We make garden tools, mould our own plastics and run our own assembly line. Our retailers now ask for a robotic lawn mower that owners can leave to work by itself.

1. Volume is 30,000 a year. Factory cost, battery included and dock excluded, should stay under €280.
2. It must keep a lawn of 800 m² inside a signal wire, finish it within a 12-hour day, and cut at least 230 mm wide.
3. It must run 50 minutes on a charge.
4. It must climb 35% slopes.
5. The owner sets the cutting height from 25 to 55 mm, in steps of 5 mm or less, without tools.
6. It must be no more than 800 mm long, 600 mm wide and 340 mm high, and weigh at most 12.5 kg, so that one person can carry it.
7. It lives outdoors all season: IP24.
8. Safety follows IEC 60335-2-107. The blades stop within 2 s of a stop command or a lift. A push of 25 N from any side must register as a collision. A removable key isolates the battery.
9. It charges at our existing dock, which gives 2 A up to 37.8 V through two upright flat pins. They are 4 mm wide, 10 mm tall and 62 mm apart, centred 93 mm above the ground. The mower may arrive 15 mm off sideways and 10 mm off in height.
10. The owner changes the blades with one common hand tool. Our workshops must be able to replace the battery without breaking anything.
11. Our largest press takes a moulding of 800 × 600 mm. Metal pieces are bought in to drawings, and line staff work with hand-held screwdrivers.

# The design

### What the lawn and the slope ask for

At 0.45 m/s and 260 mm of cut, 800 m² takes 800 / (0.45 × 0.26) = 6,840 s, or 1.9 hours before overlap and turns. That is about three charges, with some two hours at the dock between them. Twelve hours hold about 4 hours of mowing, twice the bare time. That leaves room for parallel lanes, but random travel would miss about 12% of the lawn, so the steering has to be worked out.

On a 35% slope the sine is 0.33. At the 12.5 kg limit, with a rolling resistance of 0.1 on grass, the pull is 40.5 + 11.6 = 52 N. On wheels of 105 mm radius that is 2.7 Nm each. A 2.5 Nm gearmotor falls short there, so I hold the mower to 11.1 kg: 46 N, or 2.4 Nm each.

### Where the cutter, wheels and battery go

| Choice | Taken | Weighed against it | Why that loses |
|---|---|---|---|
| Drive | two driven rear wheels, two casters | four driven wheels | two more gearmotors to pay for, while two of 2.5 Nm just cover the 2.4 Nm worked out |
| Cutter | disc with three swinging blades | rigid bar, 260 × 40 × 2.5 mm | 0.2 kg of steel that can't fold when it hits a stone; one blade weighs 7 g |
| Height setting | raise the cutter in the chassis | raise the chassis on its wheels | lifts 109 N instead of about 15 N, at four wheels |
| Collision sensing | whole shell floats | switched bumpers on four sides | more sealed switches and moving leads; two magnets read every direction |

The spindle stands 235 mm ahead of the rear axle and the caster swivels 440 mm ahead. A swivelling caster then clears the blade shield by about 30 mm. The blade circle ends 140 mm inside the side guards. Behind it, under the raised tail, a comb with gaps under 18 mm keeps hands out, stops larger stones and lets grass through.

The gearmotors lie on the axle line. Their inner ends are 80 mm apart, and the 45 mm wide battery stands between them. The main board stands upright between battery and cutter.

### Wheels that turn and carry

Each gearmotor gives 2.5 Nm rated and 5 Nm peak at 41 rpm. If one wheel has to do all the climbing in a turn, it needs 46.3 N × 0.105 m = 4.86 Nm, which leaves almost nothing.

The gearbox shaft carries no wheel load. It drives a 12 mm stainless shaft through a cross pin in an open slot, and two 6901 bearings carry that shaft. Their centres are only 12 mm apart, so with half the mower's weight on a wheel the outer one takes 54 × 41 / 12 = 185 N, against a static rating near 1.5 kN.

### A cutter that stops and changes height

The motor drives the disc directly: 0.3 Nm at 3,500 rpm is 110 W. Disc, blades, hub and rotor have an inertia of about 0.0019 kg m². Braking at 0.6 Nm takes 0.0019 × 367 / 0.6 = 1.2 s.

The motor sits in a cup that slides in a fixed drum. A stepped cam under a dial lifts it from 20 to 60 mm in ten steps of 4 mm. Level lands mean that the cutter's weight can't turn the dial. A rubber bellows seals the moving cup to the tub without a sliding seal. The motor bolts to a finned aluminium flange, because a plastic cup in a closed tub would hold its heat.

### A shell that feels a touch

Four rubber mounts are meant to give 10 N per mm together. Each is stiffest along its two screws, so the front pair is turned by 90° to even out the directions. Magnets in the shell move over Hall sensors under the closed lid, and 2 mm, or 20 N, counts as a collision. On the steepest slope the shell, at about 2.4 kg, sags 2.4 × 9.81 × 0.33 / 10 = 0.8 mm. That gives no false alarm, but on the plain reading a push from below must first undo it, which takes 8 N more. The controller must therefore work out the sag from the inertial sensor's tilt and take it off the magnets' reading, which the model doesn't include yet, so that 2 mm from the sagged place, or 2 × 10 = 20 N, counts from below too.

At 0.45 m/s the chassis behind the shell carries about 0.9 J. The mounts take ½ × 10 × 12² = 720 N mm over the 12 mm of rearward travel, and the braking wheels take the rest. A bush and a cross slide on one post limit the shell's fore-and-aft, sideways and upward travel.

The stop bar opens two series switches after about 2.3 mm. This loop cuts motor power by its own latch, without the controller.

### Materials and tools for 30,000 a year

| Pieces | Material | Process | What it asks of the shape |
|---|---|---|---|
| Shell, trim, guards, hatch | ASA | injection moulding; guards painted | draft; shell in one piece, about 720 × 500 mm |
| Tub, lid, motor cup, wheel bodies | PP-GF30 | injection moulding | ribs, cored bosses |
| Axle housings, cutter disc, caster forks | PA6-GF30 | injection moulding; bearing seats bored | stock left in the seats |
| Bushes, slide, drum, cam | acetal | injection moulding | drafted running faces |
| Mounts, bellows | EPDM | rubber moulding | shapes that strip off their cores |
| Motor flange, wheel hubs | aluminium A380 | die casting; reamed or broached | 3° draft on most faces |
| Wheel shafts; cutter hub | stainless 303; aluminium 6061-T6 | turning | cut from bar |
| Blades | stainless 420 | stamping, hardening, grinding | flat blank |
| Stems, axles, blade screws | steel | cold heading | round, with heads |

Most screws form their own thread in moulded bosses, which saves inserts. Inserts stay only at the blades, the shell's studs and the charging contacts.

Motors, battery, bearings, seals, switches, LCD and keypad are bought. The dock's charger fixes the pack at nine lithium-ion cells in series, or 32.4 V; two such strings give 3 Ah.

### Leads that cross moving joints

Only the stop loop runs between chassis and shell. It has a slack bow and an M8 plug under the hatch. The charging contacts sit on the chassis, so their leads don't flex with the shell. The cutter's leads hang in a loop above the motor, which takes up the height travel.

### Building it and opening it again

Casters, bellows, drum, cam and cutter motor go into the tub first, then drive units, contacts, boards and battery. The lid, with console and mounts already fitted, closes on a foam cord with 14 screws. Disc, wheels and shell follow. Hand-held drivers suit the screws; panel nuts, pressed bearings, hot inserts and welds need other tools, which the line has to confirm.

For a battery change, the workshop takes off hatch, stop plug, guide screw, shell, dial and lid, then four strap screws. For blades, the owner pins the disc with a 6 mm rod, which isn't in the model yet, and uses a 3 mm hex key.

### Check against the brief

| Need | Verdict |
|---|---|
| Cost under €280 | not costed, which has to be done before release; served by two driven wheels, direct cutter drive, magnetic sensing and self-threading screws |
| 800 m² a day, 230 mm cut | 260 mm, met; the day hangs on the steering, see above; two coils find the signal wire, to be tested |
| 50 minutes | not shown: 97 Wh / 115 W = 51 min, if the cutter averages well below its rated 110 W; to be tested, and heavy wet grass will shorten it; an average above 116 W calls for cells of more than 1.5 Ah |
| 35% slope | 2.4 of 2.5 Nm straight up, which holds only up to a rolling resistance of 0.11; turning on one wheel takes 4.9 of the 5 Nm peak; both, and grip on wet grass, to be tested; a shortfall calls for a higher gear ratio, or more weight on the driven wheels |
| 25–55 mm height | met: 20–60 mm in 4 mm steps |
| Size and mass | met: about 720 × 540 × 301 of 800 × 600 × 340 mm, 11.1 of 12.5 kg |
| IP24 | to be tested |
| Blade stop in 2 s | 1.2 s worked out; to be tested; missed for a lift by the console, which may go unnoticed, see below |
| 25 N collision | 20 N intended on the level; on the steepest slope a push from below takes 28 N, a miss until the controller takes off the sag; to be tested |
| Rest of IEC 60335-2-107 | to be tested |
| Isolating key | met: under the hatch, it breaks the battery's line and comes out only when off |
| Dock supply and pins | pack voltage and 62 mm spacing met; reach counts as missed until the dock is known to carry its pins 75 mm in, see below |
| Docking offset | sideways 17 mm with the shell centred, but about 8 mm if its nose has swayed fully, unless the funnels push it back; nothing sways it on the way into the dock, and even the sag on the steepest slope leaves 17 − 0.8 = 16 mm for the 15 needed; height exactly 10 mm, no margin, so any tolerance misses it: slots and contacts must become taller; to be tested |
| Blade and battery service | battery met, by screws, clips and plugs alone; blades open: beside the 3 mm hex key they need the locking rod, so the buyer must say whether a packed rod may count, or the disc needs a built-in lock |
| Press size | met: the shell, the largest moulding, takes about 720 × 500 of 800 × 600 mm |

Weak spots:
- The contacts grip about 75 mm behind the nose's front. The dock must carry its pins that far in. Whether the existing dock does has to be measured; if it doesn't, contacts further forward have to be worked out, which the model doesn't have. This has to be settled before tooling.
- A drop that multiplies the wheel load by eight reaches the outer bearing's static rating. The drop load has to be worked out before release, and the bearings set further apart if it gets there.
- The console belongs to the chassis. If someone lifts the mower by it, the shell magnets don't move, and only the inertial sensor and wheel encoders can tell. A cover hinged on the shell must therefore enclose the console, with a switch that breaks the stop loop when it is opened; it costs a moulding, a sealed switch and a little of the scarce climbing torque. Its hinge, the switch's place and its clearance from the console over the shell's whole travel have still to be worked out. The model that follows lacks this cover, which holds up its release.

design.py (build123d, millimetres) builds the pieces and their assembly, and ends with product, the parts list, where each made piece names the folder of its shop programs. Its other words: bodies: what moves as one, the first standing still; joins: how the copies of a body hold; joints: a tree, each at 0 in the pose drawn; stops: copies that meet at the end of a range; couples: gears, screws, belts and cables; followers: pushed along until they touch; rolls: how it runs on the floor; springs: their two ends; cables: drawn only; order: each copy with the way it comes from, and how far; show: about six seconds of the product at work; along: threaded on before the wire is fixed; bends: pressed aside as the other moves; yearly: how many are made in a year; spec: the ratings, loads, sizes and flows of such a product; drives: what moves each axis; tools: tool points with their payload. Part 1 of 4:

FILE: design.py
"""Robotic lawn mower: a sealed chassis with two drive wheels, two casters and a three-blade disc, under a floating shell.
The nose points to -y, +x is the mower's left, and the origin lies on the ground under the rear axle."""
import functools
import math

from build123d import *


# Axes
WHEEL_R, WHEEL_FACE, WHEEL_WIDE = 105, 232, 40
SPINDLE_Y, CUT_R, CUT_Z, CUT_RANGE = -235, 130, 40, 20  # the cutter lies between the side guards
CASTER_X, CASTER_Y, CASTER_R, CASTER_TRAIL = 122, -440, 40, 28
FLOAT_Y, FLOAT_BACK, FLOAT_AHEAD, FLOAT_SIDE, FLOAT_TURN, NOSE_SWAY, LIFT = -198, 12, 6, 4, 0.8, 7, 8  # the shell's travel on the chassis

# Mouldings and their thread-forming screws (4.2 and 2.9)
WALL, TRIM_WALL, RIB, SEAM, DRAFT, FINE_DRAFT = 3, 2.5, 2, 0.5, 1, 0.6
BOSS, PILOT, CLEAR, PILOT_DEEP = 9, 3.3, 4.6, 11.5
SMALL_BOSS, SMALL_PILOT, SMALL_CLEAR = 6.4, 2.3, 3.3
MAGNET_D, MAGNET_HIGH, INSERT_D, INSERT_LONG, PRESS, GLUE = 10, 5, 6, 8, 0.06, 0.2
GASKET, SQUEEZED, FOAM, FOAM_SQUEEZED, LEAD_IN, CORNER, END_PLAY = 1.5, 1.2, 3, 2, 0.5, 1, 0.6
COVE, TRIM_COVE, ROOT, SHUT_OFF = WALL / 2, TRIM_WALL / 2, WALL / 4, 3.5  # radii between walls and at the roots of ribs; the lean of a mould's parting where it steps

# Shell
SKIRT_Z, TAIL_Z = 37, 115
# Stations of the skin from the tail round to the nose: inner end of the crown, its middle, ledge, edge, foot. The fenders flare out past the wheels.
STATIONS = [
    ((104, 150, 230), (165, 150, 226), (204, 150, 219), (220, 150, 216), (229, 150, 30)),
    ((104, 90, 253), (165, 90, 249), (207, 90, 243), (225, 90, 240), (243, 90, 30)),
    ((102, 33, 268), (165, 33, 267), (210, 33, 263), (230, 33, 261), (259, 33, 30)),
    ((100, -22, 280), (165, -22, 278), (212, -22, 272), (232, -22, 269), (263, -22, 30)),
    ((96, -76, 288), (162, -76, 281), (213, -76, 267), (232, -76, 262), (259, -76, 30)),
    ((94, -128, 293), (160, -128, 274), (212, -128, 245), (229, -128, 236), (244, -128, 30)),
    ((90, -180, 293), (156, -180, 256), (211, -180, 206), (225, -180, 194), (232, -180, 30)),
    ((84, -235, 288), (150, -235, 240), (208, -235, 178), (222, -235, 163), (228, -235, 30)),
    ((80, -290, 275), (144, -290, 226), (202, -290, 162), (217, -290, 146), (223, -290, 30)),
    ((75, -345, 253), (138, -348, 211), (195, -350, 150), (212, -350, 138), (217, -350, 30)),
    ((68, -393, 227), (131, -402, 195), (186, -408, 144), (208, -410, 132), (212, -411, 30)),
    ((61, -425, 211), (121, -440, 184), (175, -452, 143), (198, -463, 130), (202, -465, 30)),
    ((51, -448, 198), (102, -471, 175), (149, -491, 141), (169, -510, 128), (172, -513, 30)),
    ((37, -463, 188), (76, -492, 167), (109, -519, 139), (123, -545, 126), (125, -548, 30)),
    ((20, -472, 182), (39, -505, 162), (58, -537, 136), (64, -568, 123), (65, -572, 30)),
    ((0, -475, 180), (0, -510, 160), (0, -543, 135), (0, -576, 122), (0, -580, 30)),
]
EDGE_BLEND, LEDGE_BLEND, CORNER_BLEND = 8, 3, 7
TAIL_Y, TAIL_AT, TAIL_R, TAIL_LEAN = 130, 240, 684, 4
# The scoop in each flank: its outline at the side guard's top and above the crease.
SCOOP_LOW_Z, SCOOP_HIGH_Z = 108, 230
SCOOP_LOW = [(246, -190), (229, -210), (214, -228), (202, -250), (193, -285), (187, -325), (186, -358), (191, -381), (201, -397), (220, -414)]
SCOOP_HIGH = [(243, -156), (222, -175), (204, -197), (191, -228), (182, -270), (177, -320), (176, -358), (182, -385), (194, -403), (215, -420)]
SHELF_AT, SHELF_SIZE, SHELF_Z, GUARD_SCREWS = (190, -304), (64, 84), 86, [(210, -280), (207, -332)]
ARCH, ARCH_X = [(-112, 105), (-97, 160), (-56, 199), (0, 213), (48, 205), (84, 189), (112, 168)], 180
GUARD_AT, GUARD_R, GUARD_Z, GUARD_TOP, GUARD_SLOPE, GUARD_BLEND, GUARD_REAR = (-33, -222), 303, 42, 100, 7, 10, -114
GUARD_X, GUARD_TRIANGLE, GUARD_POCKET, RELIEF = GUARD_AT[0] + GUARD_R, [(-200, 47), (-164, 47), (-182, 78)], [(-158, 56), (-143, 56), (-143, 70), (-158, 70)], 0.7

# The centre channel tapers to the nose; its trim panels end at these heights.
CHANNEL_HALF, CHANNEL_TAPER, CHANNEL_DEEP, CHAMFER_ANGLE, CROWN_R = 113.5, 0.08, 9, 48, 400
CHANNEL_EDGE = [(160, 219), (96, 241), (20, 262), (-40, 272), (-94, 278), (-150, 280), (-215, 274), (-287, 259), (-345, 237), (-410, 207), (-442, 190), (-472, 173), (-505, 153), (-524, 141), (-540, 131)]
DECK = [(-80, 291), (-130, 293), (-180, 290), (-230, 283), (-280, 273), (-325, 257), (-370, 236)]
PANEL_REAR, HATCH_REAR, BADGE_REAR = -94, -144, -296
NOTCH_Y, NOTCH_Z, NOTCH_LIP, TAIL_NOTCH_Z = -532, 68, 2.5, 196
WELL_Z, WELL_REAR, WELL_FRONT, CUP_SINK, DRAIN_AT, DRAIN_D = 218, -149, -300, 5, (34, -238), 10
PANEL_SCREWS, BADGE_SCREWS, STRIP_SCREWS = [(86, -120)], [(50, -325)], [(45, -400), (40, -505)]
# The nose strip's profile on the centre line, with its three steps; it is carried along an arc.
STRIP = [(-359, 241), (-375, 235), (-377, 229), (-426, 209), (-428, 202), (-486, 174), (-488, 167), (-543, 136), (-567, 126), (-577, 114), (-579, 60)]
STRIP_ARC = 230
SLOT_X, SLOT_Z, SLOT_MOUTH, SLOT_THROAT, BEZEL_REAR = 31, 93, (49, 30), (38, 30), -558
STOP_Y, STOP_SIZE, STOP_PROUD, STOP_TRAVEL = -119, (132, 40), 8, 6
STOP_FLOOR, STOP_STEM_X, STOP_STEM_D, STOP_SEAT = 274.5, 30, 7, 291
SWITCH_X, SWITCH_SIZE, SWITCH_SCREW_Y, SWITCH_PEG_Y, PLUNGER_Y, PLUNGER_D, PLUNGER_OUT, PLUNGER_STROKE = 49.5, (7, 18.5, 5.3), 6, -6.5, -2, 2.2, 3.2, 2.2
FINGER_X, FINGER_T, FINGER_Z, FINGER_RAMP, STOP_SOCKET_AT, STOP_PLUG = (54.2, 60.5), 2.4, (268, 274), 30, (-31, -164), (10, 32)
STOP_SPRING = {"wire": 0.7, "outer": 9.6, "active_coils": 5, "free_length": 20, "fitted_length": STOP_SEAT - STOP_FLOOR}
HINGE_Y, HINGE_Z, HINGE_D, HATCH_NOSE_R, HATCH_OPEN, LUG_X, CLIP_X = -262, 252, 4, 32.5, 104, 22.4, 17.5
HINGE_HEAD, HINGE_CLIP, HINGE_GRIP = (7, 1.5), (3.2, 7, 0.6), 48.6
BRACKET_Y, BRACKET_PEG_X, CATCH_AT, CATCH_Z, CATCH_MAGNET, CATCH_GAP = -236, 12, (0, -162), 270, (6, 3), 2
SENSE_MAGNETS = [(0, -118.5, 252), (0, -415, 149)]  # over the main board and the sensor board

# Console: its top on the centre line, and the flat key panel that is sunk into it.
CONSOLE = [(-90, 282), (-40, 283), (20, 275), (65, 265), (110, 250)]
CONSOLE_CROWN, CONSOLE_FRONT, CONSOLE_REAR, CONSOLE_GAP, CONSOLE_NOSE_R = 600, -68, 102, 8, 16
KEYS_AT, KEYS_TILT, KEYS_SIZE = (0, 11, 266), 11, (150, 100)
LCD_Y, LCD_SIZE, PANE_SIZE, PANE, PANE_R, KEY_X, KEY_SIZE, KEY_PITCH = -14, (68, 46), (74, 52), 1, 2, 50, (17, 11), 13.5
TAPE, TAPE_OUTLINES = 0.5, [(LCD_SIZE[0] + step, LCD_SIZE[1] + step, CORNER) for step in (12, 1)]
SYMBOL_Y, SYMBOL_SIZE, SYMBOL_PITCH, SYMBOLS = 85, (19, 16), 23, 9
SEAL_WALL_AT, SEAL_WALL_SIZE, CONSOLE_SCREWS, SOUND_AT = (0, 8), (172, 136), [(68, -42, 250), (68, 56, 238)], (-36, 42)
GASKET_OUTLINES, TAIL_SLOT_Y = [(SEAL_WALL_SIZE[0] + step, SEAL_WALL_SIZE[1] + step, 10 + step / 2) for step in (4, -8)], 30

# Chassis
RIM = [(-62, -465), (62, -465), (150, -372), (150, 94), (-150, 94), (-150, -372)]
RIM_R, RIM_Z, TONGUE, FLOOR_Z, SUMP_Z, SUMP_FRONT = 20, 136, 4, 98, 62, -91
LID_SCREWS = [(75, 108, 90), (158.5, 60, 0), (158.5, -60, 0), (158.5, -160, 0), (158.5, -260, 0), (158.5, -350, 0), (82, -456.5, -43)]
DECK_Z, STEP_Z, LID_TOP, TOWER_Z, COLLAR_Z, COLLAR_D, EAR, CORD, CORD_SQUEEZED = 146, 182, 208, 249, 226, 48, 3.5, 4, 2.8
BAY_HALF, BAY_Z, BAY_REAR, BAY_CHEEK = 63, 75, -462.5, [(-469, RIM_Z), (-527, 112), (-543, 80)]
CONTACT_ROOF, CONTACT_HIGH, CONTACT_T, SPRING_BEND_R, CONTACT_BASE_Y, CONTACT_SCREW_Y = 108.5, 30, 0.38, 1.6, -481, -473
CONTACT_PATH, HOUSING_SCREWS = [(-7.3, -32), (-1.5, -22), (-7.3, 0), (7.3, 0), (1.5, -22), (7.3, -32)], [(0, -487), (0, -522)]
CONTACT_INSERT, LUG_T, LUG_BARREL = (3, 4, 6), 0.8, (4.4, 5, 15)
MOUNTS, MOUNT_SOCKET_Z, MOUNT_SCREW_Y, MOUNT_FLANGE, MOUNT_EAR, MOUNT_R, MOUNT_WALL = [(128, 42, STEP_Z), (112, -335, DECK_Z)], 42, 24, 3.5, 17, 16.5, 2.8
MOUNT_RIB_X, MOUNT_RIB_R, MOUNT_RIB_Z, MOUNT_RIB_LEAN = 6.3, 28, 34, 31
MOUNT_TURNS = (0, 90)
STUD_HEAD, STUD_SHOULDER, STUD_THREAD = (10, 4.5), (6, 16), (5, 9.5)  # ISO 7379
GUIDE_D, GUIDE_LONG, GUIDE_FLANGE, GUIDE_PLAY, SLIDE_SIZE, SLIDE_FLANGE, SLIDE_R = 13, 12, 24, 0.3, (29, 21), (39, 27), 3
COMB_TEETH, COMB_PITCH, COMB_PROFILE = 15, 20, [(0, SUMP_Z + 1), (20, 20), (45, 20), (70, SUMP_Z + 1)]
PIPS, PIP_D, PIP_GAP = 16, 2, 3
GROMMET_Z, GROMMET_HOLE, GROMMET_X, CHARGE_LEAD, VENT_AT, LOOM_X, LOOM_Z = 121, 10, 1.9, 2.6, (-50, -335), 128, 116
BATTERY_SIZE, BATTERY_Y, STRAP_Y, STRAP_X, STRAP_Z, STRAP_T, STRAP_WIDE, PAD_LONG = (45, 172, 75), 1, 55, 34, 100, 1.21, 16, 38
PACK_SOCKET, PACK_SOCKET_Y = (20, 12, 8), -25
BOARD_T, BOARD_CORNER, MAIN_SIZE, MAIN_Y, MAIN_Z, BOARD_PLAY, RAIL_TOP, NOTCH_MOUTH = 1.6, 2, (150, 130), -120, 114, 0.4, 166, 12
DISPLAY_SIZE, DISPLAY_AT, SENSOR_SIZE, SENSOR_AT, BOARD_HOLE, BOARD_MARGIN = (110, 50), (0, 8, 244), (120, 44), (0, -415, 124), 3.2, 5
# The sockets, each on its own board
SOCKETS = {"battery": (17, -32), "isolator": (60, -10), "charge": (60, -32), "left wheel": (-54, -56), "right wheel": (54, -56), "cutter": (-43, -38), "cutter Hall": (-58, 19), "sensor": (-28.75, 19), "display": (30, 14),
           "stop": (4, -3), "display in": (0, -18), "LCD": (-24, 19), "keypad": (0, 19), "sensor out": (30, 11)}

# Drive unit, drawn along z from the gearmotor's face
GEAR_FACE, GEAR_D, GEAR_LONG, GEAR_BOLT_R, GEAR_RATIO, GEAR_SHAFT, GEAR_PILOT, CROSS_PIN_Z = 150, 42, 110, 17.5, 100, 8, (25, 2), 9
PAD_Z, PAD_BORE, PAD_D, PAD_SCREWS, FLANGE_T, AXLE_LONG = 12, 49, 57, (40, 58), 4, 44
AXLE_D, AXLE_BEARING, AXLE_BEARINGS_Z, AXLE_SEAL, COLLAR, FLATS, HUB_Z, HUB_LONG = 12, (12, 24, 6), (18, 30), (12, 24, 7), 16, 8, 48, 18
HUB_SQUARE, HUB_COLLAR, HUB_PLAY, WHEEL_WASHER = 14, (24, 2.5), 0.05, (5.5, 18, 2)
SEAL_OVERSIZE, SEAL_WASHER = 0.2, (4.5, 7, 1)  # DIN 3760; a bonded seal for M4
# Drive wheel, in the same frame
WHEEL_OUT = WHEEL_FACE - GEAR_FACE
WHEEL_IN = WHEEL_OUT - WHEEL_WIDE
WEB_Z, DRUM_R, TREAD_R, LUGS = 54, 95, 98.5, 24
TRIM_R, TRIM_Z, TRIM_DISH, TRIM_SCREW_R, CAP_D, WINDOW_R, WINDOW_AT, WINDOW_REACH, WINDOW_DEEP, SPOKE_TURN = 85, 68, 3, 55, 22, 52, 81, 78, 7, 30
CAP_SINK, CAP_BORE, CAP_CATCH_Z, CAP_BARB = 1.5, 19.2, 71, 0.5

# Caster
BUSH_D, BUSH_LONG, BUSH_FLANGE, FORK_TOP = 14, 12, (20, 2), 100
STEM_D, CROWN_Z, CASTER_WIDE, LEG_T, PIN_D, STEM_HEAD, PIN_HEAD = 8, 84, 30, 4, 6, (13, 2.5), (10, 2)
STEM_CLIP, PIN_CLIP, CLIP_PLAY, TIP = (7, 14, 0.9), (5, 11, 0.7), 0.05, 2  # DIN 6799: groove, outside, thickness

# Cutter and its height mechanism, as set to CUT_Z
BLADE_T, BLADE_WIDE, BLADE_TAIL, BLADE_LAND, BLADE_BEVEL, PIVOT_R, SHOULDER, PIVOT_HEAD, PIVOT_THREAD = 1.52, 20, 10, 0.3, 25, 105, (7, 1.8), (12, 3), (5, 7)
DISC_R, DISC_Z, HUB_D, HUB_BOSS, HUB_FLANGE, HUB_TOP, HUB_BOLT_R, SHAFT_END, SET_SCREW_Z = 116, 44, 42, 20, 7, 61.5, 15.5, 48.5, 57.7
CUP_Z, CUP_D, CUP_TOP, CUP_FLOOR, MOTOR_SIZE, MOTOR_SHAFT, MOTOR_BOLT_R, MOTOR_SEAL, SHIELD_BOLT_R, SHIELD_R = 66.5, 82, 175, 3.5, (60, 72), 8, 20, (8, 14, 4), 35.8, 138.5
DRUM_D, DRUM_BORE, DRUM_EAR_Z, DRUM_TOP, DRUM_BOLT_R, ARM_WIDE, ARM_Z = 93.8, 85.6, 112, 195, 57, 6, 163
BARREL_D, BARREL_Z, LAND_Z, LAND_OFF, CUT_OVER = 85, 80, 152, 0.25, 0.5
SINK_D, SINK_SPIGOT, SINK_FLAT, FINS, FIN_Z, CAST_DRAFT, GATE_FLAT = 60, 48.6, 23, 8, 56, 3, 0.6
BELLOWS_T, BELLOWS_HOLE, CUFF_HIGH = 1, 89.5, 6
BELLOWS_PATH = [(43.8, 101.6), (43.8, 96), (62, 92), (46, 86.5), (62, 81), (41.6, 75.5), (41.6, 72)]
CAM_OFF, CAM_ANGLE, CAM_R, CAM_Z, CAM_TURN, CAM_STEPS, CAM_LAND, JOURNAL_D, SPIGOT_D, DIAL_D, DIAL_TOP = 75, 39, (22, 25), 128, 150, 10, 8, 14, 11, 44, 240.5
LEAF_T, LEAF_WIDE, LEAF_R, LEAF_AT, LEAF_PATH, DETENT_DEEP = 0.46, 8, 1.9, 20.5, [(-6, 0), (5, 0), (26, 2), (30, 6), (34, 2)], 1.2


INSIDE, OUTSIDE = -1, 1


def tan(degrees):
    return math.tan(math.radians(degrees))


def cos(degrees):
    return math.cos(math.radians(degrees))


def sin(degrees):
    return math.sin(math.radians(degrees))


def ring_of(radius, count, start=0, centre=(0, 0)):
    return [(centre[0] + radius * cos(start + 360 * k / count), centre[1] + radius * sin(start + 360 * k / count)) for k in range(count)]


def pairs(spots):
    """Places on the left side, each with its twin on the right."""
    return [(side * x, *rest) for x, *rest in spots for side in (1, -1)]


def both(shape):
    return [shape, shape.mirror(Plane.YZ)]


def box(wide, long, at=(0, 0)):
    return [(at[0] + i * wide / 2, at[1] + j * long / 2) for i, j in ((-1, -1), (1, -1), (1, 1), (-1, 1))]


def pin(d, z0, z1, at=(0, 0), draft=0):
    """A round boss or core pin that is d across at z0 and narrows toward z1 by its draft."""
    plane, high = Plane((*at[:2], z0), z_dir=(0, 0, math.copysign(1, z1 - z0))), abs(z1 - z0)
    return Solid.make_cone(d / 2, d / 2 - high * tan(draft), high, plane) if draft else Solid.make_cylinder(d / 2, high, plane)


def pilot(z0, z1, at=(0, 0), d=PILOT):
    """A cored hole for a thread-forming screw, with its mouth at z0."""
    return pin(d + 0.1, z0, z1, at, FINE_DRAFT)


def path(points, radius, step=0, closed=False, z=0):
    """Lines through the points, joined by arcs of that radius, and moved to their left by step."""
    ways = [(Vector(b) - Vector(a)).normalized() for a, b in zip(points, points[1:] + points[:closed])]
    corners = []
    for point, a, b in zip(points, (ways[-1:] if closed else ways[:1]) + ways, ways + ways[-1:]):
        moved, turn = Vector(*point, z) + Vector(0, 0, step).cross(a + b) / (1 + a.dot(b)), a.cross(b).Z
        back = radius and (radius - math.copysign(1, turn) * step) * abs(turn) / (1 + a.dot(b))
        corners.append((moved - a * back, moved + b * back, a, back > 1e-6))
    edges = []
    for (start, end, way, bends), following in zip(corners, corners[1:] + corners[:closed]):
        edges += [Edge.make_tangent_arc(start, way, end)] if bends else []
        edges.append(Edge.make_line(end, following[0]))
    return edges


def shifted(points, step):
    edges = path(points, 0, step)
    return [(p.X, p.Y) for p in [edges[0] @ 0, *(edge @ 1 for edge in edges)]]


def prism(corners, z0, z1, radius=0, draft=0, inset=0):
    """A block on an anticlockwise outline at z0, moved in by inset, that narrows toward z1 by its draft."""
    wires = [Wire(path(corners, radius, step, True, z)) for z, step in ((z0, inset), (z1, inset + abs(z1 - z0) * tan(draft)))]
    return Solid.make_loft(wires, ruled=True) if draft else Solid.extrude(Face(wires[0]), (0, 0, z1 - z0))


def rounded(solid, radius, end=-1):
    """Rounds the edges of a block's top, or with end=0 of its bottom."""
    return solid.solid().fillet(radius, solid.faces().sort_by(Axis.Z)[end].edges())


def sharp_edges(shape, side):
    """The edges at which a shape's faces meet in a corner: its INSIDE or its OUTSIDE ones."""
    sides = {}
    for face in shape.faces():
        for edge in face.edges().filter_by(lambda edge: edge.length > 0.01):
            sides.setdefault(edge, []).append(face.normal_at(edge @ 0.5))
    return ShapeList(edge for edge, normals in sides.items() if side * normals[0].cross(normals[-1]).dot(edge % 0.5) > 0.5)


def roots(shape, *levels):
    """The inside corners that run along the level faces at those heights."""
    return sharp_edges(shape, INSIDE).filter_by(lambda edge: any(abs((edge @ 0.3).Z - z) + abs((edge @ 0.7).Z - z) < 0.01 for z in levels))


def uprights(shape, side=INSIDE, least=10):
    """The corners that run along the mould's pull."""
    return sharp_edges(shape, side).filter_by(lambda edge: abs((edge @ 1 - edge @ 0).Z) > least)


def coved(room, radius, end=0):
    """A room that is open at its bottom, or with end=-1 at its top, with all its other corners rounded."""
    mouth = room.vertices().sort_by(Axis.Z)[end].Z
    return room.solid().fillet(radius, sharp_edges(room, OUTSIDE).filter_by(lambda edge: abs((edge @ 0.5).Z - mouth) > 0.5))


def rib(a, b, z0, z1, thick=RIB):
    """A drafted rib from a to b, with its root at z0."""
    side = Vector(0, 0, thick / 2).cross((Vector(b) - Vector(a)).normalized())
    return prism([(p.X, p.Y) for p in (Vector(a) - side, Vector(b) - side, Vector(b) + side, Vector(a) + side)], z0, z1, 0, FINE_DRAFT)


def flatted(d, flats, z0, z1, draft):
    """A pin with two flats across x."""
    return pin(d, z0, z1, draft=draft) & prism(box(flats, 2 * d), z0, z1, 0, draft)


def side_lines(*points):
    return [Edge.make_line((0, *a), (0, *b)) for a, b in zip(points, points[1:])]


def across(edges, x0=-400, x1=400):
    """A side profile, drawn at x = 0, extruded from x0 to x1."""
    return Solid.extrude(Face(Wire(edges)).translate((x0, 0, 0)), (x1 - x0, 0, 0))


def under(line, x0=-400, x1=400):
    """All that lies under a side view's line."""
    return across(side_lines(*line, (line[-1][0], -60), (line[0][0], -60), line[0]), x0, x1)


def lying(d, x0, x1, y, z, draft=0):
    """A pin along x."""
    return Pos(0, y, z) * Rot(0, 90, 0) * pin(d, x0, x1, draft=draft)


def bent(points, thick, radius):
    """The section of a strip that is bent along its centre line with that inside radius."""
    left, right = (path(points, radius + thick / 2, side * thick / 2) for side in (1, -1))
    return Face(Wire([*left, *right, Edge.make_line(left[0] @ 0, right[0] @ 0), Edge.make_line(left[-1] @ 1, right[-1] @ 1)]))


def standoff(at, floor, top, d=BOSS, hole=PILOT, deep=PILOT_DEEP):
    """A boss on a floor, and what is cored out of it: its pilot hole and, from under the floor, its foot."""
    cores = [pilot(top + 1, top - deep, at, hole)]
    if top - deep - RIB > floor + 2:
        cores.append(pin(d - 2 * RIB, top - deep - RIB, floor - WALL - 1, at, -FINE_DRAFT))
    return pin(d, top, floor - 1, at, -FINE_DRAFT), cores


def magnet_pocket(d, high, z, at):
    """Open from below, for a magnet whose lower face lies at z."""
    return pin(d + GLUE, z + high, z - 1, at, -DRAFT)


def board_holes(size, at=(0, 0)):
    return box(size[0] - 2 * BOARD_MARGIN, size[1] - 2 * BOARD_MARGIN, at)


SPINDLE = (0, SPINDLE_Y)
CAM_AT = ring_of(CAM_OFF, 1, CAM_ANGLE, SPINDLE)[0]
KEY_AT = (-CAM_AT[0], CAM_AT[1])
AT_SPINDLE = Pos(*SPINDLE) * Rot(0, 0, CAM_ANGLE)
AT_CAM = Pos(*CAM_AT) * Rot(0, 0, CAM_ANGLE + 180)
LEAF_APEX = LEAF_PATH[3][1] - (LEAF_R + LEAF_T / 2) / cos(45) + LEAF_R + LEAF_T
LEAF_Z = CAM_Z + DETENT_DEEP - LEAF_APEX
AT_LEAF = AT_CAM * Rot(0, 0, CAM_TURN) * Pos(LEAF_AT, -LEAF_PATH[3][0], LEAF_Z) * Rot(0, 0, 90)
AT_DRIVES = [Rot(0, 0, turn) * Pos(GEAR_FACE, 0, WHEEL_R) * Rot(0, 90, 0) for turn in (0, 180)]
AT_CASTERS = [Pos(x, y) for x, y in pairs([(CASTER_X, CASTER_Y)])]
AT_MOUNTS = [Pos(at) * Rot(0, 0, turn) for spot, turn in zip(MOUNTS, MOUNT_TURNS) for at in pairs([spot])]
AT_KEYS = Pos(KEYS_AT) * Rot(-KEYS_TILT, 0, 0)
AT_LCD = AT_KEYS * Pos(0, LCD_Y, -TRIM_WALL - TAPE)
AT_DISPLAY, RIBBON_AT = Pos(DISPLAY_AT) * Rot(0, 180, 0), (0, DISPLAY_AT[1] + SOCKETS["display in"][1])
AT_GROMMET = Pos(0, RIM[0][1] + (RIM_Z - GROMMET_Z) * tan(DRAFT) + WALL, GROMMET_Z) * Rot(-90, 0, 0)
DRUM_SCREWS = ring_of(DRUM_BOLT_R, 4, 45)
CONSOLE_Z, DRUM_FOOT, DIAL_Z, BUSH_Z = LID_TOP + FOAM_SQUEEZED, FLOOR_Z + WALL + SQUEEZED, COLLAR_Z + END_PLAY, FORK_TOP + BUSH_FLANGE[1]
GUIDE_Z = WELL_Z - WALL - GUIDE_PLAY
POST_TOP, STUD_Z = GUIDE_Z + GUIDE_LONG + LIFT, MOUNT_SOCKET_Z + STUD_HEAD[1] + STUD_SHOULDER[1]
STOP_STEMS, STOP_SKIRT, STOP_STEM_END = pairs([(STOP_STEM_X, STOP_Y)]), STOP_FLOOR + STOP_TRAVEL, STOP_FLOOR - TRIM_WALL
SWITCH_Z, SWITCH_SCREWS = STOP_STEM_END - SWITCH_SIZE[2] / 2, pairs([(SWITCH_X, STOP_Y + SWITCH_SCREW_Y)])
LEG_X = CASTER_WIDE / 2 + 1.5


# The shell and its trim


def half_width(y):
    return CHANNEL_HALF + CHANNEL_TAPER * y


def tapered(front, rear, inset=0, rear_inset=None):
    """The channel's outline between two places along it."""
    a, b = half_width(front) - inset, half_width(rear) - (inset if rear_inset is None else rear_inset)
    return [(-a, front), (a, front), (b, rear), (-b, rear)]


def fair(points):
    return Edge.make_spline([(0, y, z) for y, z in points], parameters=[abs(y - points[0][0]) for y, _ in points])


def floor_z(y):
    return fair(CHANNEL_EDGE).intersect(Plane.XZ.offset(-y))[0].Z - CHANNEL_DEEP


def seat_z(y):
    """Where a trim panel's boss stands in its cup in the channel's floor."""
    return round(floor_z(y)) - CUP_SINK


def skin(wall):
    """The shell's outer body, or with a wall the room in it, lofted through the stations."""
    rows = [[Vector(p) for p in row] for row in STATIONS]
    rows += [[Vector(-p.X, p.Y, p.Z) for p in row] for row in rows[-2::-1]]
    rows = [[inner, middle * 2 - (inner + ledge) / 2, ledge, edge, foot] for inner, middle, ledge, edge, foot in rows]
    toward = lambda a, b, far: a + (b - a).normalized() * far
    blend, wires = EDGE_BLEND - 0.7 * wall, []
    for k, row in enumerate(rows):
        ways, moved = [(b - a).normalized() for a, b in zip(row, row[1:])], []
        for i, (a, b) in enumerate(zip(ways[:1] + ways, ways + ways[-1:])):
            along = rows[min(k + 1, len(rows) - 1)][i] - rows[max(k - 1, 0)][i]
            m, n = a.cross(along).normalized(), b.cross(along).normalized()
            moved.append(row[i] + (m + n) * (wall / (1 + m.dot(n))))
        inner, crown, ledge, edge, foot = moved if 0 < k < len(rows) - 1 else [Vector(p.X, row[0].Y, p.Z) for p in moved]
        foot = Vector(foot.X, foot.Y, row[-1].Z - wall)
        base = Vector(inner.X, inner.Y, foot.Z)
        l0, l1 = toward(ledge, crown, LEDGE_BLEND), toward(ledge, edge, LEDGE_BLEND)
        e0, e1 = toward(edge, ledge, blend), toward(edge, foot, blend)
        spans = [(inner, crown, l0), (l0, ledge, l1), (l1, e0), (e0, edge, e1), (e1, foot), (foot, base), (base, inner)]
        wires.append(Wire([Edge.make_bezier(*span) for span in spans]))
    return Solid.make_loft(wires)


def scoop(wall):
    wires = []
    for z in (10, SCOOP_HIGH_Z + 30):
        share = (z - SCOOP_LOW_Z) / (SCOOP_HIGH_Z - SCOOP_LOW_Z)
        line = shifted([(a + (c - a) * share, b + (d - b) * share) for (a, b), (c, d) in zip(SCOOP_LOW, SCOOP_HIGH)], -wall)
        ends = [(*line[-1], z), (300, line[-1][1], z), (300, line[0][1], z), (*line[0], z)]
        curve = Edge.make_spline([(*p, z) for p in line], parameters=[SCOOP_LOW[0][1] - y + 8 * k for k, (_, y) in enumerate(SCOOP_LOW)])
        wires.append(Wire([curve, *(Edge.make_line(a, b) for a, b in zip(ends, ends[1:]))]))
    return Solid.make_loft(wires, ruled=True)


@functools.cache
def flanks(wall):
    """The skin with a scoop in each side."""
    with BuildPart() as body:
        add(skin(wall))
        add(both(scoop(wall)), mode=Mode.SUBTRACT)
        hollows = [body.faces().sort_by_distance((x, y, SCOOP_LOW_Z))[0] for x, y in pairs(SCOOP_LOW[5:6])]
        fillet([edge for face in hollows for edge in face.edges() if edge.bounding_box().max.Z > SKIRT_Z], CORNER_BLEND - wall)
    return body.part


def channel(wall):
    """The two bodies that cut the centre channel: its chamfers, and its sides and floor."""
    chamfers, trough = [], []
    for y, z in CHANNEL_EDGE:
        x, down = half_width(y) + wall, wall / abs(fair(CHANNEL_EDGE).tangent_at(Vector(0, y, z)).Y)
        knee, floor = z - down * tan(CHAMFER_ANGLE / 2), z - CHANNEL_DEEP - down
        slope = [*((x + up / tan(CHAMFER_ANGLE), knee + up) for up in (-6, 40)), (x + 40, 340)]
        chamfers.append(Wire.make_polygon([(u, y, v) for u, v in slope] + [(-u, y, v) for u, v in slope[::-1]]))
        flare = [(x, knee - 0.5), (x + 12 * tan(25), knee + 11.5)]  # under the shell the side sweeps out into the chamfer
        side = [(x - 0.2, floor), *(flare if wall else [(x + 0.2, 2 * knee - floor)])]
        line = [(-u, v) for u, v in side[::-1]] + side
        trough.append(Plane.XZ.offset(-y) * Wire([*path(line, TRIM_COVE + wall), Edge.make_line(line[-1], line[0])]))
    y, z = CHANNEL_EDGE[-1]
    ahead = under([(-700, 340), *((y + (z + CHANNEL_DEEP - high) * tan(SHUT_OFF), high) for high in (340, 0))])
    return Solid.make_loft(chamfers) - ahead, Solid.make_loft(trough) - ahead


@functools.cache
def shell_body(wall):
    chamfers, trough = channel(wall)
    shelf = prism(box(*SHELF_SIZE, SHELF_AT), SHELF_Z - wall, 15 - wall, 8, -2 * DRAFT, wall)
    with BuildPart() as body:
        nearest = lambda *spots: [body.edges().sort_by_distance(spot)[0] for spot in spots]
        add(flanks(wall))
        add(prism(tapered(-490, 145, 4), 20 - wall, 320))
        add(pin(2 * (TAIL_R - wall + TAIL_AT * tan(TAIL_LEAN)), 0, 330, (0, TAIL_Y - TAIL_R), TAIL_LEAN), mode=Mode.INTERSECT)
        add(chamfers, mode=Mode.SUBTRACT)
        corners = [(edge, edge.bounding_box()) for edge in body.faces().filter_by(GeomType.CONE)[0].edges()]
        fillet([edge for edge, span in corners if span.max.Z > TAIL_NOTCH_Z and max(span.max.X, -span.min.X) > ARCH_X], CORNER_BLEND - wall)
        if wall:  # under the shoulders' crests
            fillet(nearest(*pairs([(half_width(FLOAT_Y) + 10, FLOAT_Y, DECK[2][1])])), TRIM_COVE)
        add(trough, mode=Mode.SUBTRACT)
        add(both(rounded(shelf, COVE) if wall else shelf))
        add(rounded(prism(tapered(WELL_FRONT, WELL_REAR), WELL_Z - wall, 330, 3, -DRAFT, -wall - SEAM), COVE + wall, 0), mode=Mode.SUBTRACT)
        if wall:  # where the well hangs from the channel's floor
            fillet(nearest(*((0, y, floor_z(y) - wall) for y in (WELL_FRONT - wall - 1, WELL_REAR + wall + 1))), COVE)
        else:
            fillet(roots(body.part, SHELF_Z), COVE)
    return body.part


def under_shell():
    """All that lies under the shell's rim: the ground, the wheel arches and the tail's clearance."""
    front, rear = ARCH[0], ARCH[-1]
    arch = across([Edge.make_spline([(0, *p) for p in ARCH]), *side_lines(rear, (200, rear[1]), (200, -20), (front[0] - (front[1] + 20) * tan(SHUT_OFF), -20), front)], 150)
    arch &= prism(box(500, 900, (ARCH_X + 250 - (WHEEL_R + 30) * tan(8), 0)), -30, 300, draft=8)
    return under([(-700, SKIRT_Z), (-20, SKIRT_Z), (20, TAIL_Z), (200, TAIL_Z)]).fuse(*both(arch))


def float_room(d, at):
    """A hole in the well's floor that clears a round piece of the chassis wherever the shell floats."""
    outline = box(d + 2 * FLOAT_SIDE, d + FLOAT_BACK + FLOAT_AHEAD, (at[0], at[1] - (FLOAT_BACK - FLOAT_AHEAD) / 2))
    return prism(outline, WELL_Z - WALL - 1, WELL_Z + 1, d / 2, -2 * DRAFT)


def shell_openings():
    """Windows, cups and holes that are formed from above."""
    console = prism(tapered(PANEL_REAR - 4, 170, NOTCH_LIP + 1), TAIL_NOTCH_Z, 330, 4, -DRAFT)
    nose = prism(tapered(-600, NOTCH_Y, -0.4), NOTCH_Z - SEAM, 200, 0, -FINE_DRAFT)
    cups = [rounded(pin(BOSS + 1.5, seat_z(y), seat_z(y) + 14, (x, y), -DRAFT), SEAM, 0) for x, y in pairs(PANEL_SCREWS + BADGE_SCREWS + STRIP_SCREWS)]
    holes = [pin(CLEAR, seat_z(y) + 1, seat_z(y) - WALL - 1, (x, y)) for x, y in pairs(PANEL_SCREWS + BADGE_SCREWS + STRIP_SCREWS)]
    holes += [pin(CLEAR, SHELF_Z + 1, SHELF_Z - WALL - 1, at) for at in pairs(GUARD_SCREWS)]
    holes += [pin(12, SWITCH_Z - 7, STOP_FLOOR, at, -2 * DRAFT) for at in STOP_STEMS]
    holes += both(prism(box(21, 48, (SWITCH_X + 4, STOP_Y - 11)), SWITCH_Z - 7, STOP_FLOOR, 2, -2 * DRAFT))  # for the stop switches, and their leads' way into the well
    floor = WELL_Z - WALL - 1, WELL_Z + 1
    holes += [float_room(COLLAR_D + 4, CAM_AT), float_room(COLLAR_D + 4, KEY_AT), float_room(STOP_PLUG[0] + 3, STOP_SOCKET_AT)]
    holes += [pin(CLEAR, *floor, (0, BRACKET_Y)), *(pin(4.1, *floor, at) for at in pairs([(BRACKET_PEG_X, BRACKET_Y)]))]
    holes += [prism(box(SLIDE_SIZE[0] + 0.4, SLIDE_SIZE[1] + FLOAT_BACK + FLOAT_AHEAD, (0, FLOAT_Y - (FLOAT_BACK - FLOAT_AHEAD) / 2)), *floor, SLIDE_R)]
    return [console, nose, *cups, *holes]


@functools.cache
def shell_outside():
    with BuildPart() as body:
        add(shell_body(0))
        add(pin(11, CATCH_Z, WELL_Z - 1, CATCH_AT, -1.5 * DRAFT))  # post of the hatch's magnet catch
        fillet(body.edges(Select.NEW), COVE)
    return body.part


@functools.cache
def shell_room():
    """The room under the shell, less the bosses that hang in it"""
    with BuildPart() as room:
        add(shell_body(WALL))
        cups = [pin(BOSS + 7, seat_z(y) - WALL, seat_z(y) + 16, (-x, y), -DRAFT) for x, y in PANEL_SCREWS + BADGE_SCREWS + STRIP_SCREWS]
        add([twin for cup in cups for twin in both(cup)], mode=Mode.SUBTRACT)
        fillet(room.edges(Select.NEW), ROOT)
        for x, y, z in pairs(MOUNTS):
            foot = z + STUD_Z
            add(pin(2 * INSERT_D - 1, foot, foot + 45, (x, y), -FINE_DRAFT) - pin(INSERT_D, foot - 1, foot + INSERT_LONG + 1, (x, y)) - pin(5.2, foot, foot + 50, (x, y), FINE_DRAFT), mode=Mode.SUBTRACT)
        for x, y, z in SENSE_MAGNETS:
            add(pin(MAGNET_D + 4, z, z + 60, (x, y), -FINE_DRAFT) - magnet_pocket(MAGNET_D, MAGNET_HIGH, z, (x, y)) - pin(MAGNET_D - 0.5, z, z + 65, (x, y), DRAFT), mode=Mode.SUBTRACT)
            fillet(room.edges(Select.NEW), ROOT)
        add(pin(CATCH_MAGNET[0] + GLUE, CATCH_Z - CATCH_GAP, WELL_Z - WALL - 2, CATCH_AT, -1.5 * DRAFT))
    return room.part


def make_shell():
    with BuildPart() as shell:
        add(shell_outside())
        add(under_shell(), mode=Mode.SUBTRACT)
        add(shell_room(), mode=Mode.SUBTRACT)
        add([*shell_openings(), pin(DRAIN_D, WELL_Z - WALL - 1, WELL_Z + 1, DRAIN_AT)], mode=Mode.SUBTRACT)
    return shell.part


def guard_body(wall):
    """The drum of which the left side guard is an arc."""
    r, top = GUARD_R - wall, GUARD_TOP - wall
    with BuildPart() as drum:
        with BuildSketch(Plane.XZ) as section:
            Polygon((0, GUARD_Z - wall), (r, GUARD_Z - wall), (r - (GUARD_TOP - GUARD_Z) * tan(SHUT_OFF), top), (0, top + r * tan(GUARD_SLOPE)), align=None)
            fillet(section.vertices().sort_by_distance((r, top, 0))[0], GUARD_BLEND - wall)
        revolve(axis=Axis.Z)
    return Pos(*GUARD_AT) * Rot(0, 0, 180) * drum.part


@functools.cache
def make_left_guard():
    with BuildPart() as guard:
        add(guard_body(0))
        # A raised triangular frame and a shallow pocket in its side
        frame = Plane.YZ * (prism(GUARD_TRIANGLE, GUARD_X - 20, GUARD_X + 5, 1.5) - prism(GUARD_TRIANGLE, 0, GUARD_X + 6, inset=2))
        add(frame & guard_body(-RELIEF))
        add(Plane.YZ * prism(GUARD_POCKET, GUARD_X - 20, GUARD_X + 5, CORNER) - guard_body(RELIEF), mode=Mode.SUBTRACT)
        add(prism(box(200, 320, (GUARD_X, GUARD_REAR - 160)), GUARD_TOP + 30, 0, draft=DRAFT), mode=Mode.INTERSECT)
        ribs = [rib((x + 2, y), (GUARD_X + 10, y), GUARD_TOP + 20, SHELF_Z + 1) for x, y in GUARD_SCREWS]
        ribs += [rib((200, y), (GUARD_X + 10, y), GUARD_TOP + 20, GUARD_Z + 16, TRIM_WALL) for y in (-150, -195)]  # bear on the fender
        bosses = [pin(BOSS, SHELF_Z, GUARD_TOP + 20, at, -FINE_DRAFT) for at in GUARD_SCREWS]
        add(guard_body(TRIM_WALL).cut(*ribs, *bosses), mode=Mode.SUBTRACT)
        add([cored(guard_body(TRIM_WALL), at, SHELF_Z) for at in GUARD_SCREWS], mode=Mode.SUBTRACT)
        add(flanks(-SEAM), mode=Mode.SUBTRACT)
    return guard.part


def make_right_guard():
    with BuildPart() as guard:
        add(make_left_guard())
        mirror(about=Plane.YZ, mode=Mode.REPLACE)
    return guard.part


def crowned(line, radius, drop=0, half=125):
    """All that lies under a crowned top, given by its centre line."""
    wires = []
    for y, z in line:
        top = z - drop
        rim = top - half**2 / (2 * radius)
        ends = [(half, y, rim), (half, y, 100 - drop), (-half, y, 100 - drop), (-half, y, rim)]
        arc = Edge.make_bezier((-half, y, rim), (0, y, 2 * top - rim), (half, y, rim))
        wires.append(Wire([arc, *(Edge.make_line(a, b) for a, b in zip(ends, ends[1:]))]))
    return Solid.make_loft(wires)


def deck(drop=0):
    return crowned(DECK, CROWN_R, drop)


def under_trim(lift=0):
    """All that lies under the rims of the trim panels: the channel's floor and the notch in the nose."""
    line = [(y, z - CHANNEL_DEEP + SEAM + lift) for y, z in CHANNEL_EDGE]
    floor = across([fair(line), *side_lines(line[-1], (-700, 120), (-700, 0), (line[0][0], 0), line[0])])
    wings = [(BEZEL_REAR - lift + (z - SLOT_Z) * tan(SHUT_OFF), z) for z in (NOTCH_Z + lift, 330)]
    return floor & under([(-700, NOTCH_Z + lift), *wings, (200, 330)])


def swept(profile, half=110):
    """A side profile carried along the nose strip's arc."""
    return Solid.make_loft([Wire.make_polygon([(x, y + x**2 / (2 * STRIP_ARC), z) for y, z in profile]) for x in (-half, 0, half)])


def trim_bosses(spots):
    """Bosses for the screws that hold a trim panel from below"""
    return [pin(BOSS, seat_z(y), 320, (x, y), -FINE_DRAFT) for x, y in pairs(spots)]


def cored(room, at, z, d=PILOT):
    """A pilot hole from z up to the wall that lies over the room."""
    roof = max(point.Z for point, _ in room.find_intersection_points(Axis((*at, z), (0, 0, 1))))
    return pilot(z - 1, roof - 0.3, at, d)


def trim_pilots(room, spots):
    return [cored(room, (x, y), seat_z(y)) for x, y in pairs(spots)]


@functools.cache
def strip_body(wall):
    line = shifted([(STRIP[0][0] + 3, STRIP[-1][1]), *STRIP], wall)
    line = [(line[0][0], 60 - wall), *line[1:-1], (line[-1][0], 60 - wall)]
    return swept(line) & prism(tapered(-600, -330, 0.1 + wall, wall - 1.3), 50, 300, 0, FINE_DRAFT)


def slot_mouth():
    """One window for both slots; the bar between them lies back, on the bezel."""
    return Pos(0, -560, SLOT_Z) * Rot(90, 0, 0) * prism(box(2 * SLOT_X + SLOT_MOUTH[0], SLOT_MOUTH[1]), 0, 80, 1.5, -DRAFT)


def make_nose_strip():
    with BuildPart() as strip:
        add(strip_body(0))
        fillet(sharp_edges(strip.part, INSIDE), ROOT)
        add(under_trim().cut(*trim_bosses(STRIP_SCREWS)), mode=Mode.SUBTRACT)
        add(coved(strip_body(TRIM_WALL).cut(*trim_bosses(STRIP_SCREWS)), TRIM_COVE), mode=Mode.SUBTRACT)
        add([*trim_pilots(strip_body(TRIM_WALL), STRIP_SCREWS), slot_mouth()], mode=Mode.SUBTRACT)
    return strip.part


def funnel(x, wall):
    ends = [(-577, (SLOT_MOUTH[0] + 4, SLOT_MOUTH[1] + 1)), (BEZEL_REAR, SLOT_THROAT)]
    return Solid.make_loft([Pos(x, y, SLOT_Z) * Rot(90, 0, 0) * Wire(path(box(*size), 1.5, -wall, True)) for y, size in ends], ruled=True)


def make_nose_bezel():
    """Two funnels behind the strip's window, which lead the dock's 10 x 4 pins in; they are as tall as the contacts."""
    with BuildPart() as bezel:
        add([funnel(x, RIB) for x in (SLOT_X, -SLOT_X)])
        add(Pos(0, BEZEL_REAR, SLOT_Z) * Rot(90, 0, 0) * prism(box(2 * SLOT_X, TRIM_WALL), 0, 19, 0, -FINE_DRAFT))
        add(Pos(0, BEZEL_REAR, SLOT_Z) * Rot(90, 0, 0) * prism(box(20, SLOT_MOUTH[1] + 2), 15.5, 19, 0, -DRAFT))
        fillet(sharp_edges(bezel.part, INSIDE), ROOT)
        add([funnel(x, 0) for x in (SLOT_X, -SLOT_X)], mode=Mode.SUBTRACT)
        add(strip_body(TRIM_WALL), mode=Mode.INTERSECT)
    return bezel.part


def badge_body(wall):
    seam = STRIP[0][0] + SEAM + wall
    ahead = swept([(seam, 200), (seam + 1.5, 300), (-400, 300), (-400, 200)])
    return (deck(wall) & prism(tapered(-366, BADGE_REAR, 0.3), 215 - wall, 320, 0, FINE_DRAFT, wall)) - ahead


def make_badge_panel():
    with BuildPart() as badge:
        add(badge_body(0))
        add(under_trim().cut(*trim_bosses(BADGE_SCREWS)), mode=Mode.SUBTRACT)
        add(coved(badge_body(TRIM_WALL).cut(*trim_bosses(BADGE_SCREWS)), TRIM_COVE), mode=Mode.SUBTRACT)
        add(trim_pilots(badge_body(TRIM_WALL), BADGE_SCREWS), mode=Mode.SUBTRACT)
    return badge.part


def hatch_body(wall):
    """The front edge is round about the hinge, and dives under the badge panel."""
    nose = lying(2 * (HATCH_NOSE_R - wall), -130, 130, HINGE_Y, HINGE_Z) + prism(box(280, 200, (0, HINGE_Y + 100)), 200, 330)
    return deck(wall) & prism(tapered(WELL_FRONT - 10, HATCH_REAR - SEAM, 4 * SEAM, SEAM), 240 - wall, 320, 0, FINE_DRAFT, wall) & nose


def hinge_bore(x0, x1):
    return lying(HINGE_D + 0.25, x0, x1, HINGE_Y, HINGE_Z)


def make_hatch():
    """Two magnets hold it shut with 3 N; a push on its front edge tilts it up, and past upright it stays open."""
    eye = 2 * HINGE_D
    lug = prism(box(3, eye + 1, (LUG_X, HINGE_Y)), HINGE_Z, 300, 0, -FINE_DRAFT) + (lying(eye + 1, 0, 40, HINGE_Y, HINGE_Z) & prism(box(3, 30, (LUG_X, HINGE_Y)), HINGE_Z, 240, 0, FINE_DRAFT))
    inside = [*both(lug), pin(CATCH_MAGNET[0] + 4, CATCH_Z, 300, CATCH_AT, -FINE_DRAFT)]
    ribs = [rib((x, HINGE_Y), (x, HATCH_REAR + 5), 300, 250, 2.4) - deck(8) for x in (LUG_X, -LUG_X)]
    with BuildPart() as hatch:
        add(hatch_body(0))
        add(under_trim(TRIM_WALL).cut(*inside), mode=Mode.SUBTRACT)
        add(coved(hatch_body(TRIM_WALL), TRIM_COVE).cut(*inside, *ribs), mode=Mode.SUBTRACT)
        add([hinge_bore(-30, 30), magnet_pocket(*CATCH_MAGNET, CATCH_Z, CATCH_AT)], mode=Mode.SUBTRACT)
        add(pin(5, CATCH_Z + 1, CATCH_Z + 18, CATCH_AT, FINE_DRAFT), mode=Mode.SUBTRACT)
    return hatch.part


BRACKET_BACK = [(HINGE_Y - 5, HINGE_Z - 15), (BRACKET_Y - 11, WELL_Z)]


def clip_mouth(x0, x1):
    y, z, gap = HINGE_Y, HINGE_Z, HINGE_D / 2 - 0.35
    mouth = side_lines((y - 1.2, z - 11), (y + 1.2, z - 11), (y + 1.2, z), (y + gap, z), (y + gap, z + 2), (y + 3.2, z + 6), (y - 3.2, z + 6), (y - gap, z + 2), (y - gap, z), (y - 1.2, z), (y - 1.2, z - 11))
    return across(mouth, x0, x1) + lying(HINGE_D, x0, x1, y, z)


def make_hinge_bracket():
    """Two clips that take the hatch's pin"""
    y, z = HINGE_Y, HINGE_Z
    upright = side_lines(*BRACKET_BACK, (BRACKET_Y + 8, WELL_Z), (BRACKET_Y + 8, WELL_Z + 2), (y + 4.6, z - 12), (y + 4, z + 5), (y - 4, z + 5), BRACKET_BACK[0])
    with BuildPart() as bracket:
        add(prism(box(2 * CLIP_X + 8, 20, (0, BRACKET_Y)), WELL_Z, WELL_Z + WALL, 2, DRAFT))
        add(both(across(upright, 0, 40) & prism(box(4, 80, (CLIP_X + 0.5, y)), WELL_Z, z + 10, 0, FINE_DRAFT)))
        add(clip_mouth(-40, 40), mode=Mode.SUBTRACT)
        add(pin(BOSS, WELL_Z + 1, WELL_Z + PILOT_DEEP + RIB, (0, BRACKET_Y), DRAFT))
        add([pin(3.9, WELL_Z + 1, WELL_Z - 2.5, at, DRAFT) for at in pairs([(BRACKET_PEG_X, BRACKET_Y)])])
        add(pilot(WELL_Z - 1, WELL_Z + PILOT_DEEP, (0, BRACKET_Y)), mode=Mode.SUBTRACT)
    return bracket.part


def finger_outline(play=0):
    return box(FINGER_X[1] - FINGER_X[0] + 2 * play, FINGER_T + 2 * play, (sum(FINGER_X) / 2, STOP_Y + PLUNGER_Y))

def make_stop_panel():
    body = lambda wall: deck(wall) & prism(tapered(HATCH_REAR, PANEL_REAR, SEAM), 255 - wall, 320, 0, FINE_DRAFT, wall)
    pocket = rounded(prism(box(*STOP_SIZE, (0, STOP_Y)), STOP_FLOOR, 320, 5, -FINE_DRAFT, -SEAM), CORNER, 0)
    trough = rounded(prism(box(STOP_SIZE[0], 2 * STOP_SIZE[1], (0, STOP_Y)), STOP_STEM_END, 320, 0, -FINE_DRAFT, -SEAM - TRIM_WALL), CORNER + TRIM_WALL, 0)  # holds the pocket from wall to wall
    with BuildPart() as panel:
        add(body(0))
        add(under_trim().cut(*trim_bosses(PANEL_SCREWS)), mode=Mode.SUBTRACT)
        add(coved(body(TRIM_WALL).cut(trough, *trim_bosses(PANEL_SCREWS)), TRIM_COVE), mode=Mode.SUBTRACT)
        add([pocket, *trim_pilots(body(TRIM_WALL), PANEL_SCREWS)], mode=Mode.SUBTRACT)
        add([pin(STOP_STEM_D + 0.5, STOP_FLOOR - 5, STOP_FLOOR + 1, at) for at in STOP_STEMS], mode=Mode.SUBTRACT)
        # A screw boss and a peg for each switch, and a slot that guides the bar's finger past it
        add([pin(SMALL_BOSS, STOP_FLOOR + 8.5, STOP_FLOOR - 1, at, -DRAFT) for at in SWITCH_SCREWS])
        add([pin(2.9, STOP_STEM_END + 1, SWITCH_Z, at, DRAFT) for at in pairs([(SWITCH_X, STOP_Y + SWITCH_PEG_Y)])])
        add([pilot(STOP_STEM_END - 1, STOP_FLOOR + 6.5, at, SMALL_PILOT) for at in SWITCH_SCREWS], mode=Mode.SUBTRACT)
        add(both(prism(finger_outline(0.4), STOP_FLOOR - 5, STOP_FLOOR + 1)), mode=Mode.SUBTRACT)
    return panel.part


def make_stop_bar():
    """Two sprung stems guide it. A finger at each end wipes a switch's plunger in: the contact opens after 2.3 of the bar's 6 mm, and the panel takes the blow."""
    body = lambda wall: deck(wall - STOP_PROUD) & prism(box(*STOP_SIZE, (0, STOP_Y)), STOP_SKIRT - wall, 320, 5, DRAFT, wall)
    (face, _), (tip, knee) = FINGER_X, FINGER_Z
    ramp = Plane((face, 0, knee), z_dir=(cos(FINGER_RAMP), 0, sin(FINGER_RAMP)))
    finger = lambda top: both(prism(finger_outline(), tip, top, 0, -FINE_DRAFT).split(ramp))
    with BuildPart() as bar:
        add(body(0))
        fillet(bar.faces().sort_by(Axis.Z)[-1].edges(), 2)
        chamfer(bar.faces().sort_by(Axis.Z)[0].edges(), LEAD_IN)
        add(coved(body(TRIM_WALL), TRIM_COVE).cut(*(pin(10.4, STOP_SEAT, 320, at, -DRAFT) for at in STOP_STEMS), *finger(320)), mode=Mode.SUBTRACT)
        add([pin(STOP_STEM_D - 0.3, STOP_STEM_END, STOP_SEAT + 1, at, -FINE_DRAFT) for at in STOP_STEMS] + finger(STOP_SKIRT + 1))
        add([pilot(STOP_STEM_END - 1, STOP_SEAT + 4, at, SMALL_PILOT) for at in STOP_STEMS], mode=Mode.SUBTRACT)
    return bar.part


PLUNGER_FOOT = 1


def make_stop_switch():
    """Its plunger points to +x"""
    with BuildPart() as switch:
        Box(*SWITCH_SIZE)
        add([pin(3, -5, 5, (0, y)) for y in (SWITCH_SCREW_Y, SWITCH_PEG_Y)], mode=Mode.SUBTRACT)
        add(lying(PLUNGER_D + 0.1, PLUNGER_FOOT - PLUNGER_STROKE, 5, PLUNGER_Y, 0), mode=Mode.SUBTRACT)
    return switch.part


def make_stop_plunger():
    with BuildPart() as plunger:
        add(lying(PLUNGER_D, PLUNGER_FOOT, SWITCH_SIZE[0] / 2 + PLUNGER_OUT, PLUNGER_Y, 0))
        fillet(plunger.edges().sort_by(Axis.X)[-1], PLUNGER_D / 2 - 0.1)
    return plunger.part


def make_stop_spring():
    with BuildPart() as spring:
        with BuildSketch():
            Circle(STOP_SPRING["outer"] / 2)
            Circle(STOP_SPRING["outer"] / 2 - STOP_SPRING["wire"], mode=Mode.SUBTRACT)
        extrude(amount=STOP_SPRING["fitted_length"])
    return spring.part


# The console


@functools.cache
def console_body(wall):
    with BuildPart() as body:
        add(crowned(CONSOLE, CONSOLE_CROWN, wall) & prism(tapered(CONSOLE_FRONT, CONSOLE_REAR, CONSOLE_GAP - 1), CONSOLE_Z - wall, 320, 0, 1.5 * DRAFT, wall))
        top = body.faces().sort_by(Axis.Z)[-1].edges().sort_by(Axis.Y)
        fillet(top[0], CONSOLE_NOSE_R - wall)
        fillet(body.edges().filter_by(lambda edge: edge.center().Z > TAIL_AT).sort_by(Axis.Y)[-1], 6 - wall)
        add(AT_KEYS * prism(box(*KEYS_SIZE), -wall, 20, 3, -35, -wall / 2), mode=Mode.SUBTRACT)
    return body.part


def lcd_opening():
    centre = (AT_KEYS * Pos(0, LCD_Y)).position
    return prism(box(LCD_SIZE[0], LCD_SIZE[1] * cos(KEYS_TILT), (0, centre.Y)), centre.Z - 9, centre.Z + 9, 1, -DRAFT)


def make_console():
    outline = box(*SEAL_WALL_SIZE, SEAL_WALL_AT)
    seal_wall = prism(outline, CONSOLE_Z - WALL, 300, 10, -FINE_DRAFT) - prism(outline, CONSOLE_Z - WALL - 1, 310, 10, FINE_DRAFT, 1.5)
    bosses = [pin(BOSS, z, 300, (x, y), -FINE_DRAFT) for x, y, z in pairs(CONSOLE_SCREWS)]
    posts = [pin(SMALL_BOSS, DISPLAY_AT[2], 300, at, -FINE_DRAFT) for at in board_holes(DISPLAY_SIZE, DISPLAY_AT)]  # the display board hangs on them
    fields = [prism(box(*SYMBOL_SIZE, (SYMBOL_PITCH * (k - SYMBOLS // 2), SYMBOL_Y)), 230, 280, 0, -DRAFT) for k in range(SYMBOLS)]
    with BuildPart() as console:
        add(console_body(0))
        fillet(sharp_edges(console.part, INSIDE), TRIM_COVE)
        add([coved(room, ROOT).cut(*bosses) for room in coved(console_body(TRIM_WALL), TRIM_COVE).cut(seal_wall, *posts).solids()], mode=Mode.SUBTRACT)
        add([cored(console_body(TRIM_WALL), at, DISPLAY_AT[2], SMALL_PILOT) for at in board_holes(DISPLAY_SIZE, DISPLAY_AT)], mode=Mode.SUBTRACT)
        add([cored(console_body(TRIM_WALL), (x, y), z) for x, y, z in pairs(CONSOLE_SCREWS)], mode=Mode.SUBTRACT)
        add([lcd_opening(), AT_KEYS * prism(box(*PANE_SIZE, (0, LCD_Y)), -PANE, 1, PANE_R, -15, -0.3)], mode=Mode.SUBTRACT)
        add(prism(box(10, 2, (0, TAIL_SLOT_Y)), KEYS_AT[2] - 12, KEYS_AT[2], 0, -DRAFT), mode=Mode.SUBTRACT)  # for the keypad's tail
        add(pin(8, KEYS_AT[2] - 12, KEYS_AT[2], SOUND_AT, -DRAFT), mode=Mode.SUBTRACT)  # the beeper sounds through the keypad's foil
        add(Compound(fields) - crowned(CONSOLE, CONSOLE_CROWN, 0.7), mode=Mode.SUBTRACT)  # the row of fields along the rear margin
    return console.part


def make_window():
    with BuildPart() as pane:
        with BuildSketch():
            RectangleRounded(*PANE_SIZE, PANE_R)
        extrude(amount=PANE)
    return pane.part


def make_keypad():
    with BuildPart() as foil:
        with BuildSketch():
            RectangleRounded(KEYS_SIZE[0] - 20, KEYS_SIZE[1] - 16, 3)
            with Locations((0, LCD_Y)):
                Rectangle(*LCD_SIZE, mode=Mode.SUBTRACT)
        extrude(amount=0.6)
        with BuildSketch(Plane.XY.offset(0.6)):
            with Locations((0, LCD_Y)), GridLocations(2 * KEY_X, KEY_PITCH, 2, 3):
                RectangleRounded(*KEY_SIZE, 1.5)
        extrude(amount=0.8)
    return foil.part


def make_lcd():
    with BuildPart() as lcd:
        Box(LCD_SIZE[0] + 12, LCD_SIZE[1] + 12, 5, align=(Align.CENTER, Align.CENTER, Align.MAX))
        Box(LCD_SIZE[0] - 1, LCD_SIZE[1] - 1.5, TRIM_WALL - PANE - 0.1, align=(Align.CENTER, Align.CENTER, Align.MIN))
    return lcd.part


def make_lcd_tape():
    """A frame of double-sided foam tape, which holds the LCD and lets the console grow and shrink on its glass"""
    with BuildPart() as tape:
        with BuildSketch():
            RectangleRounded(*TAPE_OUTLINES[0])
            RectangleRounded(*TAPE_OUTLINES[1], mode=Mode.SUBTRACT)
        extrude(amount=TAPE)
    return tape.part


def make_console_gasket():
    """Closed-cell EPDM foam, squeezed by a third."""
    with BuildPart() as gasket:
        with BuildSketch():
            RectangleRounded(*GASKET_OUTLINES[0])
            RectangleRounded(*GASKET_OUTLINES[1], mode=Mode.SUBTRACT)
        extrude(amount=FOAM)
    return gasket.part


# The chassis


def at_ears():
    """The lid's screws, each with +x pointing away from the rim."""
    return [Pos(x, y) * Rot(0, 0, way if x > 0 else 180 - way) for x, y, way in pairs(LID_SCREWS)]


def tub_parting():
    return under([(-700, BAY_CHEEK[-1][1]), *BAY_CHEEK[::-1], (300, RIM_Z)])


def pad_bore():
    return pin(PAD_BORE, PAD_Z + 2, -8, draft=DRAFT)


def grommet_hole(long):
    return AT_GROMMET * pin(GROMMET_HOLE, 0.5, -long)


def tub_wall():
    return prism(RIM, RIM_Z, SUMP_Z, RIM_R, DRAFT)
